**Kick-off: frame for a 100 mm FPV racing quadcopter**

Club pilots who build, fly and repair their own small racers want a bare frame for equipment they already own. They hit gates and floors every session, so a broken piece must be replaceable on its own with hand tools. This is a cheap product, at 300 frames a year.

**It must fit**
- Motors: four, 100 mm apart on the diagonal, up to 16 mm across and 5 g, direct drive to 65 mm propellers. Each has four M2 holes on a 9 mm circle (fore, aft, left, right) and a 4 mm shaft clip underneath.
- One flight controller with M2 holes: 25.5 mm square turned 45 degrees, or 20 or 16 mm square to the line of flight. Allow 5 mm of build-up at the holes, mounts included.
- Camera: 14 x 14 mm case, 7 mm deep, or 9 mm with 1 mm edge radii. It has a 10 mm lens and takes an M2 x 5 screw in each side.
- A two- or three-cell battery on an 8 mm strap, with its lead secured.

**Targets**
- Carry 76 g of equipment and 1.8 N of thrust per motor.
- Frame with fasteners: 16 g at most, within 110 x 100 x 45 mm.
- At propeller height, stay at least 1 mm outside the discs.
- Camera sheltered, and tilt adjustable from 15 to 40 degrees upward.
- Camera and controller reached without tools. Whatever comes off for that must hold against a 20 N pull.
- Survive wet grass and a parked car at 60 °C.

We have a general workshop with machining, routing, laser cutting, sheet-metal work and several kinds of printing. Moulders, composite shops and fastener merchants are within reach.

The designer's answer:

**What loads this frame**

Flight loads are small. The equipment weighs 0.076 × 9.81 = 0.75 N, and each motor pulls 1.8 N at the end of an arm. Crashes are the hard case, and the brief sets no force for them. I therefore size for stiffness and mass, then work out what knock an arm can take.

**Where the four rotors go**

With 100 mm on the diagonal, a square layout puts neighbouring axes 70.7 mm apart, so 65 mm propellers pass with 5.7 mm between tips. A stretched layout with arms 40 degrees from the centreline would bring one pair to 100 × sin 40° = 64.3 mm, and the discs would overlap. The arms therefore lie at 45 degrees and the motors at ±35.4 mm on both axes.

**One plate or bolted arms**

Separate arms would let a pilot replace one arm. Two M2 screws and nuts per arm add about 8 × 0.4 = 3.2 g, which takes a 14 g frame to about 17 g, over the limit. I choose one flat plate that carries everything. The price is that one broken arm scraps the plate.

**Phenolic laminate, 3 mm**

Carbon laminate is much stiffer and would take roughly four times the knock. It also costs far more per sheet, wears out ordinary cutters and conducts under bare solder joints. For a cheap frame with a cheap spare plate I choose phenolic laminate. The loss in crash strength stays open, as listed at the end.

Each arm is 5 mm wide and parallel for about 17 mm. The weakest section starts about 28 mm inboard of the motor axis:
- Section modulus: 5 × 3² / 6 = 7.5 mm³.
- Stress at full thrust: 1.8 × 28 / 7.5 = 7 MPa.
- Deflection of the arm at 8 GPa: 1.8 × 28³ / (3 × 8000 × 11.25) = 0.15 mm.

A 2 mm plate would save under 3 g, but would bend 3.4 times as far and keep only 44% of the bending strength.

**Motor pads that reach past the motors**

Each pad has the 9 mm hole circle and a 4.3 mm hole for the shaft clip. A long spur points fore or aft and reaches 11.4 mm from the axis, 3.4 mm past a 16 mm motor. That is the direction of most hits. The short sideways spur stands only about 0.3 mm past the motor. Over the spurs the plate measures 93.5 x 87.4 mm.

**Openings in the centre**

The battery hangs below, which leaves the top free for the controller and camera. Four windows inside an 18 mm circle leave 3 mm webs on the arms' lines. After their corners are rounded, the windows are 8.5 mm across at the widest, so an 8 mm strap passes. A slot of 8.5 x 4.2 mm ahead of the rear stud takes the battery lead and its tie.

The 16 and 20 mm board patterns both fall on the arms' lines, with only 0.6 mm of laminate between neighbouring holes. Either pattern is used alone, so I accept that.

**Routing the plate**

At 300 a year a punching die isn't worth its cost, and a laser chars phenolic edges. The plate is drilled and routed from sheet in one set-up, then tumbled to break the edges. The tightest inside corner is the lead slot's 1.2 mm radius, which a 2 mm cutter can follow. The only countersinks are at the four stud holes on the underside, so the sheet is cut underside up and never turned.

**Studs that hold both board and canopy**

The 25.5 mm board pattern, turned 45 degrees, puts its holes 18 mm fore, aft, left and right of the centre. M2 x 16 pan head screws come up through these holes, and a nut locks each one as a stud. Screws and nuts are A2 stainless steel, since blackened ones can rust in wet grass. The same four studs locate the controller and carry a canopy.

A canopy held by screws from above would need a tool at every visit. This one pushes onto the last 4 mm of the studs. Its skirt stands 16 − 3 − 4 = 9 mm above the plate. That leaves 7.4 mm above the 1.6 mm nuts for the controller, and the motor leads enter through the open gap. M2 x 14 screws would leave 5.4 mm, or 5.05 mm when they come 0.35 mm short, and a thick sheet could take the last 0.05 mm to spare. A stack of two boards needs M2 x 20 screws, which raise the gap to 13 mm.

**The grip in each corner**

Each socket has a 2.2 mm mouth to find the stud, then a 1.8 mm bore 1.5 mm long. M2 thread crests measure 1.886 to 1.981 mm, so the nominal bore is tight on every screw. A conical shoulder lands on the stud's tip and sets the 9 mm gap. I estimate 28 to 69 N per corner in PETG. Soft TPU would survive crashes better, but I estimate that it grips with only 1.5 to 10 N per corner. At the loose end four corners would hold 6 N, short of the 20 N asked.

PLA would soften in a 60 °C car, while PETG keeps its shape to about 70 °C.

**A hood round the camera**

The camera goes in from below. Two flat seats 14.2 mm apart face its sides, and its own M2 screws draw them in and hold the tilt by friction. The lens opening is 13 x 18 mm, set at 40 degrees and flared outward. The skirt is a diamond with hollow sides, so its corners stay between the propellers. The wall is about 1.4 mm, thinned to 0.9 mm at the camera's corners. The hood is closed behind and carries a solid, swept fin.

A mould would never pay at this volume, and a thermoformed shell can't form the sockets or seats. The canopy is filament printed standing on its skirt, with supports inside the hood. The sockets are then upright, so the stretch from the studs runs within the layers and doesn't pull them apart. Printed holes come out small, so grip and shoulder are drilled afterwards to a depth stop.

**Assembly and service**

1. Pass the four screws up through the plate. Tighten the nuts to 0.15 N m on medium thread locker.
2. The pilot threads the battery strap through the windows, fits the motors and controller, solders the leads and screws the camera into the canopy.
3. Push the canopy down, corner by corner, until each shoulder lands.
4. Fit the propellers, then strap on the battery.

For service the canopy lifts 4 mm and is free. Replacing the plate takes a screwdriver and a nut driver, and a soldering iron if the battery plug is too big for the lead slot.

**Check against the brief**

- Motors, diagonal and board patterns: met.
- Board build-up of 5 mm: met, with 16 − 3 − 4 − 1.6 = 7.4 mm above the nuts. A screw may be 0.35 mm short, which leaves 7.05 mm, and the 2.05 mm to spare is far more than a thick sheet takes. Still to be tested at those limits.
- Strap and battery lead: met.
- Thrust and 76 g of equipment: met, at 7 MPa in the arm against 80 MPa for the laminate.
- Mass: met, 14 g. The plate is about 8 g, the canopy 3.8 g and the fasteners 2.3 g.
- Size: met, 93.5 x 87.4 x 41 mm standing on the screw heads.
- Propeller clearance: met, more than 3 mm in plan all round the canopy.
- Camera shelter: the hood surrounds the case, but how well it survives a crash is to be tested.
- Camera tilt: laid out for 10 to 45 degrees. The case clears the hood by only about 0.2 mm, so this is to be tested with real cameras.
- Access without tools: to be tested. The canopy comes off by hand, but at the tight end 69 N per corner is stiff for a thumb. If pilots can't free it, the 1.5 mm grip must be shortened. The 20 N hold is to be tested too, also after repeated removal and a hot car.
- Parked car at 60 °C: not shown. PETG keeps its shape, but the sockets stay stretched on the studs and may relax, so their grip must be measured after heating.
- Wet grass: not shown for the plate. Plate and canopy don't corrode, and the screws and nuts are A2 stainless steel. But phenolic laminate takes up water at its routed edges, swells and weakens, so a soaked arm must be tested, and the edges sealed if it loses too much. Thread locker sets more slowly on stainless steel, so its hold on the nuts is to be tested.
- Replaceable pieces: met, since plate and canopy are each replaced alone.
- Price: not costed.

**Weak spots still open**

- At 80 MPa in the laminate, an upward knock at the long spur's tip breaks the arm at about 80 × 7.5 / 36 = 17 N. Hard crashes will break plates. That is only about 19 times the craft's weight, and pilots hit something every session. The club must say how often it would bear a new plate, or the plate must change to carbon laminate.
- The fin can split between layers at an estimated 30 to 40 N. Crash trials must show whether its root has to be thicker.
- Only 1 mm of laminate lies between the lead slot and the rear stud hole, and 0.7 mm at the countersink. The slot should move 0.8 mm forward, where 2.7 mm separates it from the window.
- An arm with a 5 g motor resonates near √(12,000 / 0.005) / 2π = 250 Hz, or 15,000 rpm. The motors may run through that speed, so the gyroscope signal needs a flight test.

design.py (build123d, millimetres) builds the pieces and their assembly, and ends with product, the parts list, where each made piece names the folder of its shop programs. Its other words: bodies: what moves as one, the first standing still; joints: a tree, each at 0 in the pose drawn; holds_by: the pair that keeps a setting, or hand, or load; stops: copies that meet at the end of a range; order: each copy with the way it comes from, and how far; show: about six seconds of the product at work; comes_out: pulls right out; carries: the load of its use; yearly: how many are made in a year; spec: the ratings, loads, sizes and flows of such a product; tools: tool points with their payload.

FILE: design.py
"""A 100 mm FPV quadcopter frame for 65 mm propellers, sold without motors and electronics."""

from math import cos, radians, sin, sqrt, tan

from build123d import *


# Plate. The nose points to -y.
WHEELBASE = 100
PLATE_T = 3
ARM_W = 5
ARM_ANGLE = 45
MOTOR_XY = WHEELBASE / 2 * cos(radians(ARM_ANGLE))
MOTOR_PCD = 9  # motor face of the 11xx and 12xx sizes: 4 x M2 on a 9 mm circle
SHAFT_HOLE_D = 4.3  # clears the motor's shaft end and clip
M2_CLEAR_D = 2.2  # ISO 273, fine
WHOOP_PITCH = 25.5  # whoop board pattern, M2, set diamond-wise; its screws carry the canopy
STUD_R = WHOOP_PITCH / sqrt(2)
STACK_PITCHES = (16, 20)  # 16 x 16 and 20 x 20 board patterns, M2; one board fits under the skirt, a stack of two takes M2 x 20 studs
LEAD_IN = 0.3  # chamfer where a screw enters the plate or the canopy

WAIST_X = 13.8  # half the width of the centre, between side lobe and arm
WAIST_R = 11
SIDE_LOBE_W = 5.4
SIDE_LOBE_R = 2.5
SIDE_NECK_R = 2
NOSE_LOBE_R, NOSE_LOBE_ANGLE = 3.8, 30  # radius about the stud, and lean of the flanks
TAIL_LOBE_R, TAIL_LOBE_ANGLE = 3, 45
END_NECK_R = 6

PAD_ROOT_R = 8
PAD_BACK = 7.6  # motor axis to the two edges that face the centre
PAD_CORNER_R = 1
PAD_NOTCH_R = 1.5
SHOULDER_X = 3.4  # motor axis to the outer shoulder's corner
SPUR_TAPER = 10  # flanks of shoulders and short spur
SHORT_SPUR_L = 8.4
SHORT_SPUR_W = 4.8
SHORT_SPUR_CROWN = 6  # the end is crowned by this angle each way
SHORT_SPUR_R = 12
LONG_SPUR_L = 11.4
LONG_SPUR_TAPER = 16
LONG_SPUR_TIP_R = 1.5
LONG_SPUR_ROOT_R = 3

WINDOW_D = 18  # four windows in this circle, between webs that carry the arms through; they pass a battery strap of 8 mm
WEB_W = 3
WINDOW_R = 1.5  # also at the windows' inner points
SLOT_W, SLOT_L, SLOT_R = 8.5, 4.2, 1.2  # for the battery lead and its tie
SLOT_Y = 13.8

# Canopy, from the underside of its skirt.
SKIRT_GAP = 9  # room for the board and its leads
# Tables of offsets. Each row is a frame from a nose point to a tail point on the centre plane,
# with its half-breadths at these fractions of the way. The faces are faired inside the frames.
STATIONS = (0, 0.27, 0.45, 0.55, 0.73, 1)
SKIN = [
    # nose y, z, tail y, z, half-breadths
    (-20.8, 0, 20.8, 0, 1.9, 6.6, 21, 21, 6.6, 1.9),  # foot of the skirt
    (-20.8, 3, 20.8, 3, 1.9, 6.6, 21, 21, 6.6, 1.9),  # top of the rim
    (-20, 5, 20, 5, 1.7, 7.5, 21, 19.5, 7, 2.2),  # corners
    (-13, 8.5, 17, 7, 6.8, 11.6, 13, 13, 10, 3.5),  # waist
    (-14.3, 14.7, 15.5, 9.5, 8.5, 8.7, 9.2, 10.3, 11, 4),  # flat cheeks, and the back of the hood
    (-8.8, 24.3, 14.5, 11.5, 8.4, 8.8, 9.7, 10.2, 9.6, 3.5),
    (-1.6, 24.8, 14, 13.5, 7, 8.3, 8.9, 9, 5.7, 2.3),  # shoulders
    (0.6, 24.7, 14, 16, 2, 3.5, 4, 4, 3, 1.5),  # crown
    (3.7, 24.9, 14.5, 19, 1, 1.4, 1.6, 1.9, 2, 1.3),  # root of the fin
    (9.2, 26.6, 15.4, 21.8, 0.7, 1.3, 1.2, 1.2, 1.2, 1.1),  # fin
    (13.4, 27.4, 15.9, 26.3, 0.5, 0.8, 0.9, 1, 1, 0.6),  # end of the fin
    (14.7, 27.4, 15.5, 27.1, 0.1, 0.3, 0.3, 0.3, 0.3, 0.1),  # tip
]
ROOM = [  # leaves solid corners, a solid fin and a wall of about 1.4, 0.9 at the camera's corners
    (-16, -1, 16, -1, 1.8, 9.1, 15.9, 15.9, 9.1, 1.8),
    (-16, 2.5, 16, 2.5, 1.8, 9.1, 15.9, 15.9, 9.1, 1.8),
    (-16, 6, 16, 5.5, 2, 8.5, 16, 16, 8.5, 2),
    (-12, 9, 15.5, 6.5, 7.1, 10.2, 10.8, 11.2, 8.8, 2.8),
    (-13.2, 15, 13.9, 9.4, 8.1, 7.4, 8.1, 8.9, 9.8, 3.4),
    (-7.6, 23.7, 12.5, 13, 8.6, 7, 8, 8.2, 8.3, 2.6),
    (-1.2, 23.3, 12.6, 13.6, 6.7, 7.9, 8, 7, 4.6, 1.1),
    (-0.5, 23.4, 12.4, 17.1, 3, 3.8, 3, 2.8, 1.9, 1.3),
    (1, 23.2, 8.6, 21.8, 0.5, 1, 1, 1, 1, 0.7),
]
LENS_Y, LENS_Z = -9.7, 17.9
LENS_TILT = 40
LENS_W, LENS_L, LENS_R = 13, 18, 6.4  # a lens of 10 mm clears both lips from 10 to 45 degrees of tilt
LENS_FLARE = 30
LENS_IN, LENS_OUT = 3, 6  # reach of the opening's cut behind and before its plane
PIVOT_Y, PIVOT_Z = -2.1, 13.9  # tilt axis of a nano camera's case, 14 x 14 x 7, or 9 deep with R1 edges
CAMERA_W, CAMERA_PLAY = 14, 0.2  # nano camera: two M2 x 5 screws draw the seats onto its sides and so hold the tilt
SEAT_D, SEAT_H = 4, 3  # a 45 degree cone that runs out in the cheek

# Sockets in the canopy's corners, pushed onto the four M2 studs. From below: a mouth that finds the stud,
# a short bore that grips its crests, and a shoulder that lands on its tip and so sets the gap.
MOUTH_D = M2_CLEAR_D
GRIP_D, GRIP_L = 1.8, 1.5  # tight on the crests of any M2-6g thread; a thumb pushes each corner on or off with about 50 N
POINT_ANGLE = 118  # of the drill that cuts grip and shoulder
VENT_D = 1.4  # opens on top of the corner

# ISO 7045 M2 pan head screw, and ISO 4032 M2 nut, both of A2 stainless steel.
THREAD_D = 2
SCREW_L = 16  # ends inside the canopy's corner
HEAD_D, HEAD_H, HEAD_RIM = 4, 1.6, 0.7
DOME_R, DOME_FLAT_D = 1.6, 2.4
CROSS_L, CROSS_TIP_L, CROSS_W, CROSS_DEPTH = 2, 0.8, 0.5, 1.1  # recess of size 0
TIP_CHAMFER = 0.25
NUT_AF, NUT_H, NUT_CHAMFER = 4, 1.6, 0.25
NUT_TURN = 30

# Places: the frame stands on its screw heads.
PLATE_Z = HEAD_H
NUT_Z = PLATE_Z + PLATE_T
CANOPY_Z = NUT_Z + SKIRT_GAP
ENGAGEMENT = SCREW_L - PLATE_T - SKIRT_GAP  # depth of a stud's tip in its socket
POINT_SLOPE = tan(radians(POINT_ANGLE / 2))
SOCKET_DEPTH = ENGAGEMENT + (THREAD_D / 2 - TIP_CHAMFER) / POINT_SLOPE  # to the drill's point
GRIP_END = SOCKET_DEPTH - GRIP_D / 2 / POINT_SLOPE
GRIP_START = GRIP_END - GRIP_L
STUDS = [(0, -STUD_R), (STUD_R, 0), (0, STUD_R), (-STUD_R, 0)]
MOTORS = [(i * MOTOR_XY, j * MOTOR_XY) for i, j in ((1, -1), (1, 1), (-1, 1), (-1, -1))]
SCREWS = [f"Screw-{k + 1}" for k in range(len(STUDS))]
NUTS = [f"Nut-{k + 1}" for k in range(len(STUDS))]

# Ratings.
FRAME_GRAMS = 14
CRAFT_GRAMS = 90
PAYLOAD_KG = (CRAFT_GRAMS - FRAME_GRAMS) / 1000
THRUST = 1.8  # newtons of one 12xx motor with a 65 mm propeller, estimated


def corner(first, second):
    """Where two edges meet, each given by a point on it and its direction, and the radius that rounds the corner."""
    ((x1, y1), a1, radius), ((x2, y2), a2, _) = first, second
    run = ((x2 - x1) * sin(radians(a2)) - (y2 - y1) * cos(radians(a2))) / sin(radians(a2 - a1))
    return x1 + run * cos(radians(a1)), y1 + run * sin(radians(a1)), radius


def half_corners(lobe_r, lobe_angle):
    """Two arms and the lobe between them as corners (x, y, radius), anticlockwise from one side lobe to the other."""
    m = MOTOR_XY
    arm_side = ARM_W / 2 / sin(radians(ARM_ANGLE))
    spur_apex = m + LONG_SPUR_L - LONG_SPUR_TIP_R + LONG_SPUR_TIP_R / sin(radians(LONG_SPUR_TAPER))
    lobe_apex = STUD_R + lobe_r / sin(radians(lobe_angle))
    edges = [
        ((STUD_R + SIDE_LOBE_W / 2, 0), 90, SIDE_LOBE_R),  # side lobe
        ((STUD_R, SIDE_LOBE_W / 2), 180, SIDE_NECK_R),
        ((WAIST_X, 0), 90, WAIST_R),  # waist
        ((arm_side, 0), ARM_ANGLE, PAD_ROOT_R),  # arm, going out
        ((m, m - PAD_BACK), 0, PAD_CORNER_R),  # outer shoulder
        ((m + SHOULDER_X, m - PAD_BACK), 90 - SPUR_TAPER, PAD_NOTCH_R),
        ((m + SHORT_SPUR_L, m - SHORT_SPUR_W / 2), SPUR_TAPER, PAD_CORNER_R),  # short spur
        ((m + SHORT_SPUR_L, m), 90 - SHORT_SPUR_CROWN, SHORT_SPUR_R),
        ((m + SHORT_SPUR_L, m), 90 + SHORT_SPUR_CROWN, PAD_CORNER_R),
        ((m + SHORT_SPUR_L, m + SHORT_SPUR_W / 2), 180 - SPUR_TAPER, LONG_SPUR_ROOT_R),
        ((m, spur_apex), 90 + LONG_SPUR_TAPER, LONG_SPUR_TIP_R),  # long spur
        ((m, spur_apex), 270 - LONG_SPUR_TAPER, LONG_SPUR_ROOT_R),
        ((m - SHORT_SPUR_L, m + SHORT_SPUR_W / 2), 180 + SPUR_TAPER, PAD_CORNER_R),  # inner shoulder
        ((m - PAD_BACK, m), 270, PAD_ROOT_R),
        ((0, arm_side), 180 + ARM_ANGLE, END_NECK_R),  # arm, coming back
        ((0, lobe_apex), 90 + lobe_angle, lobe_r),  # nose or tail lobe
    ]
    quarter = [corner(a, b) for a, b in zip(edges, edges[1:])]
    return quarter + [(0, lobe_apex, lobe_r)] + [(-x, y, r) for x, y, r in reversed(quarter)]


def make_plate():
    corners = half_corners(TAIL_LOBE_R, TAIL_LOBE_ANGLE) + [(-x, -y, r) for x, y, r in half_corners(NOSE_LOBE_R, NOSE_LOBE_ANGLE)]
    with BuildPart() as plate:
        with BuildSketch():
            with BuildLine():
                FilletPolyline([(x, y) for x, y, _ in corners], radius=[r for *_, r in corners], close=True)
            make_face()
        extrude(amount=PLATE_T)
        # windows and lead slot
        with BuildSketch() as windows:
            Circle(WINDOW_D / 2)
            for angle in (ARM_ANGLE, -ARM_ANGLE):
                Rectangle(2 * WINDOW_D, WEB_W, rotation=angle, mode=Mode.SUBTRACT)
            fillet(windows.vertices(), WINDOW_R)
            with Locations((0, SLOT_Y)):
                RectangleRounded(SLOT_W, SLOT_L, SLOT_R)
        extrude(amount=PLATE_T, mode=Mode.SUBTRACT)
        # motor faces, board patterns and stud holes
        with Locations(MOTORS):
            Hole(SHAFT_HOLE_D / 2)
            with PolarLocations(MOTOR_PCD / 2, 4):
                Hole(M2_CLEAR_D / 2)
        for pitch in STACK_PITCHES:
            with GridLocations(pitch, pitch, 2, 2):
                Hole(M2_CLEAR_D / 2)
        with Locations(-Plane.XY), Locations(STUDS):
            CounterSinkHole(M2_CLEAR_D / 2, M2_CLEAR_D / 2 + LEAD_IN, counter_sink_angle=90)
    return plate.part


def faired(rows):
    """Twice as many rows, drawn toward the smooth curves that the given ones guide; the end rows stay."""
    out = [rows[0]]
    for k, (a, b) in enumerate(zip(rows, rows[1:])):
        if k:
            out.append([(before + 6 * here + after) / 8 for before, here, after in zip(rows[k - 1], a, b)])
        out.append([(u + v) / 2 for u, v in zip(a, b)])
    return out + [rows[-1]]


def sections(rows):
    """The sketches of a table of offsets, for a loft."""
    sketches = []
    for nose_y, nose_z, tail_y, tail_z, *breadths in faired(faired(rows)):
        chord = Vector(0, tail_y - nose_y, tail_z - nose_z)
        side = [(b, s * chord.length) for b, s in zip(breadths, STATIONS)]
        frame = [(-x, y) for x, y in reversed(side)] + side
        with BuildSketch(Plane((0, nose_y, nose_z), x_dir=(1, 0, 0), z_dir=Vector(1, 0, 0).cross(chord))) as section:
            with BuildLine():
                BSpline(frame, knots=range(len(frame) + 1), degree=3, periodic=True)
            make_face()
        sketches.append(section.sketch)
    return sketches


def make_canopy():
    skin, room = sections(SKIN), sections(ROOM)
    lens = Plane((0, LENS_Y, LENS_Z), x_dir=(1, 0, 0), z_dir=(0, -cos(radians(LENS_TILT)), sin(radians(LENS_TILT))))
    cheeks = [Plane((side * (CAMERA_W + CAMERA_PLAY) / 2, PIVOT_Y, PIVOT_Z), z_dir=(side, 0, 0)) for side in (1, -1)]
    with BuildPart() as hollow:
        loft(room)
        with Locations(cheeks):
            Cone(SEAT_D / 2, SEAT_D / 2 + SEAT_H, SEAT_H, align=(Align.CENTER, Align.CENTER, Align.MIN), mode=Mode.SUBTRACT)
    with BuildPart() as socket:
        with BuildSketch(Plane.XZ):
            Polygon((0, 0), (MOUTH_D / 2 + LEAD_IN, 0), (MOUTH_D / 2, LEAD_IN), (MOUTH_D / 2, GRIP_START - LEAD_IN),
                    (GRIP_D / 2, GRIP_START), (GRIP_D / 2, GRIP_END), (0, SOCKET_DEPTH), align=None)
        revolve(axis=Axis.Z)
    with BuildPart() as canopy:
        loft(skin)
        add(hollow.part, mode=Mode.SUBTRACT)
        # lens opening
        for depth in (-LENS_IN, LENS_OUT):
            flare = depth * tan(radians(LENS_FLARE))
            with BuildSketch(lens.offset(depth)):
                RectangleRounded(LENS_W + 2 * flare, LENS_L + 2 * flare, LENS_R + flare)
        loft(mode=Mode.SUBTRACT)
        # camera pivot
        with Locations(cheeks[0]):
            Hole(M2_CLEAR_D / 2)
        # sockets
        with Locations(STUDS):
            add(socket.part, mode=Mode.SUBTRACT)
            Hole(VENT_D / 2)
    return canopy.part


def make_screw():
    r = THREAD_D / 2
    with BuildPart() as screw:
        with BuildSketch(Plane.XZ):
            with BuildLine():
                Polyline((DOME_FLAT_D / 2, HEAD_H), (0, HEAD_H), (0, -SCREW_L), (r - TIP_CHAMFER, -SCREW_L),
                         (r, TIP_CHAMFER - SCREW_L), (r, 0), (HEAD_D / 2, 0), (HEAD_D / 2, HEAD_RIM))
                RadiusArc((HEAD_D / 2, HEAD_RIM), (DOME_FLAT_D / 2, HEAD_H), -DOME_R)
            make_face()
        revolve(axis=Axis.Z)
        for plane in (Plane.XZ, Plane.YZ):
            with BuildSketch(plane):
                Polygon((-CROSS_L / 2, HEAD_H), (-CROSS_TIP_L / 2, HEAD_H - CROSS_DEPTH), (CROSS_TIP_L / 2, HEAD_H - CROSS_DEPTH),
                        (CROSS_L / 2, HEAD_H), align=None)
            extrude(amount=CROSS_W / 2, both=True, mode=Mode.SUBTRACT)
    return screw.part


def make_nut():
    flat, point = NUT_AF / 2, NUT_AF / sqrt(3)
    with BuildPart() as nut:
        with BuildSketch():
            RegularPolygon(flat, 6, major_radius=False)
        extrude(amount=NUT_H)
        with BuildSketch(Plane.XZ):
            Polygon((THREAD_D / 2, 0), (flat, 0), (point, NUT_CHAMFER), (point, NUT_H - NUT_CHAMFER),
                    (flat, NUT_H), (THREAD_D / 2, NUT_H), align=None)
        revolve(axis=Axis.Z, mode=Mode.INTERSECT)
    return nut.part


if __name__ == "__main__":
    plate, canopy, screw, nut = make_plate(), make_canopy(), make_screw(), make_nut()
    assembly = Compound(children=[
        Location((0, 0, PLATE_Z)) * plate,  # Plate-1
        Location((0, 0, CANOPY_Z)) * canopy,  # Canopy-1
        *[Location((x, y, PLATE_Z), (180, 0, 0)) * screw for x, y in STUDS],  # Screw
        *[Location((x, y, NUT_Z), (0, 0, NUT_TURN)) * nut for x, y in STUDS],  # Nut
    ])

# Motors, propellers, board, camera and battery are the buyer's, so the frame has no drives, supply or cables.
# It places four rotor axes (MOTORS, along z) and the camera's tilt axis (PIVOT_Y, PIVOT_Z, along x).
product = {
    "name": "FPV quadcopter frame",
    "yearly": 300,
    "pieces": {
        "Plate": {"folder": "plate", "material": "phenolic laminate", "finish": "#545358 plastic"},
        "Canopy": {"folder": "canopy", "material": "PETG", "finish": "#3a3b41 plastic"},
        "Screw": {"bought": f"ISO7045 M2x{SCREW_L}", "finish": "stainless steel"},
        "Nut": {"bought": "ISO4032 M2", "finish": "stainless steel"},
    },
    # Screws and nuts are fixed studs, tightened once. Only the canopy comes off, by hand, to reach board and camera.
    "bodies": {"frame": ["Plate-1", *SCREWS, *NUTS], "canopy": ["Canopy-1"]},
    "joints": [{"name": "canopy", "type": "slide", "on": "frame", "moves": "canopy", "at": [0, 0, CANOPY_Z], "axis": [0, 0, 1],
                "range": [0, ENGAGEMENT], "comes_out": True, "holds_by": ["Screw-1", "Canopy-1"]}],
    "stops": [{"joint": "canopy", "at": 0, "between": ["Canopy-1", screw]} for screw in SCREWS],
    "order": [
        {"put": ["Plate-1"]},
        {"put": SCREWS, "from": [0, 0, -1], "travel": SCREW_L + 2},
        {"put": NUTS, "from": [0, 0, 1], "travel": SCREW_L},  # on medium thread locker, tightened to 0.15 N m with a straight nut driver
        {"put": ["Canopy-1"], "from": [0, 0, 1], "travel": SCREW_L},  # pushed down until the four shoulders land
    ],
    "show": [
        {"move": {"canopy": ENGAGEMENT}, "seconds": 3},
        {"move": {"canopy": 0}, "seconds": 3},
    ],
    "tools": [{"on": "Plate-1", "at": [0, 0, NUT_Z], "payload_kg": PAYLOAD_KG}],
    "carries": [{"on": ["Plate-1"], "newtons": round(PAYLOAD_KG * 9.81, 2)}],
    "spec": {
        "grams": FRAME_GRAMS,
        "mates": [["Plate-1", f"PCD {MOTOR_PCD}"], *(["Plate-1", f"holes {pitch}"] for pitch in (*STACK_PITCHES, WHOOP_PITCH))],
        "loads": [{"on": "Plate-1", "newtons": THRUST, "way": [0, 0, 1], "at": [x, y, NUT_Z]} for x, y in MOTORS],
    },
}
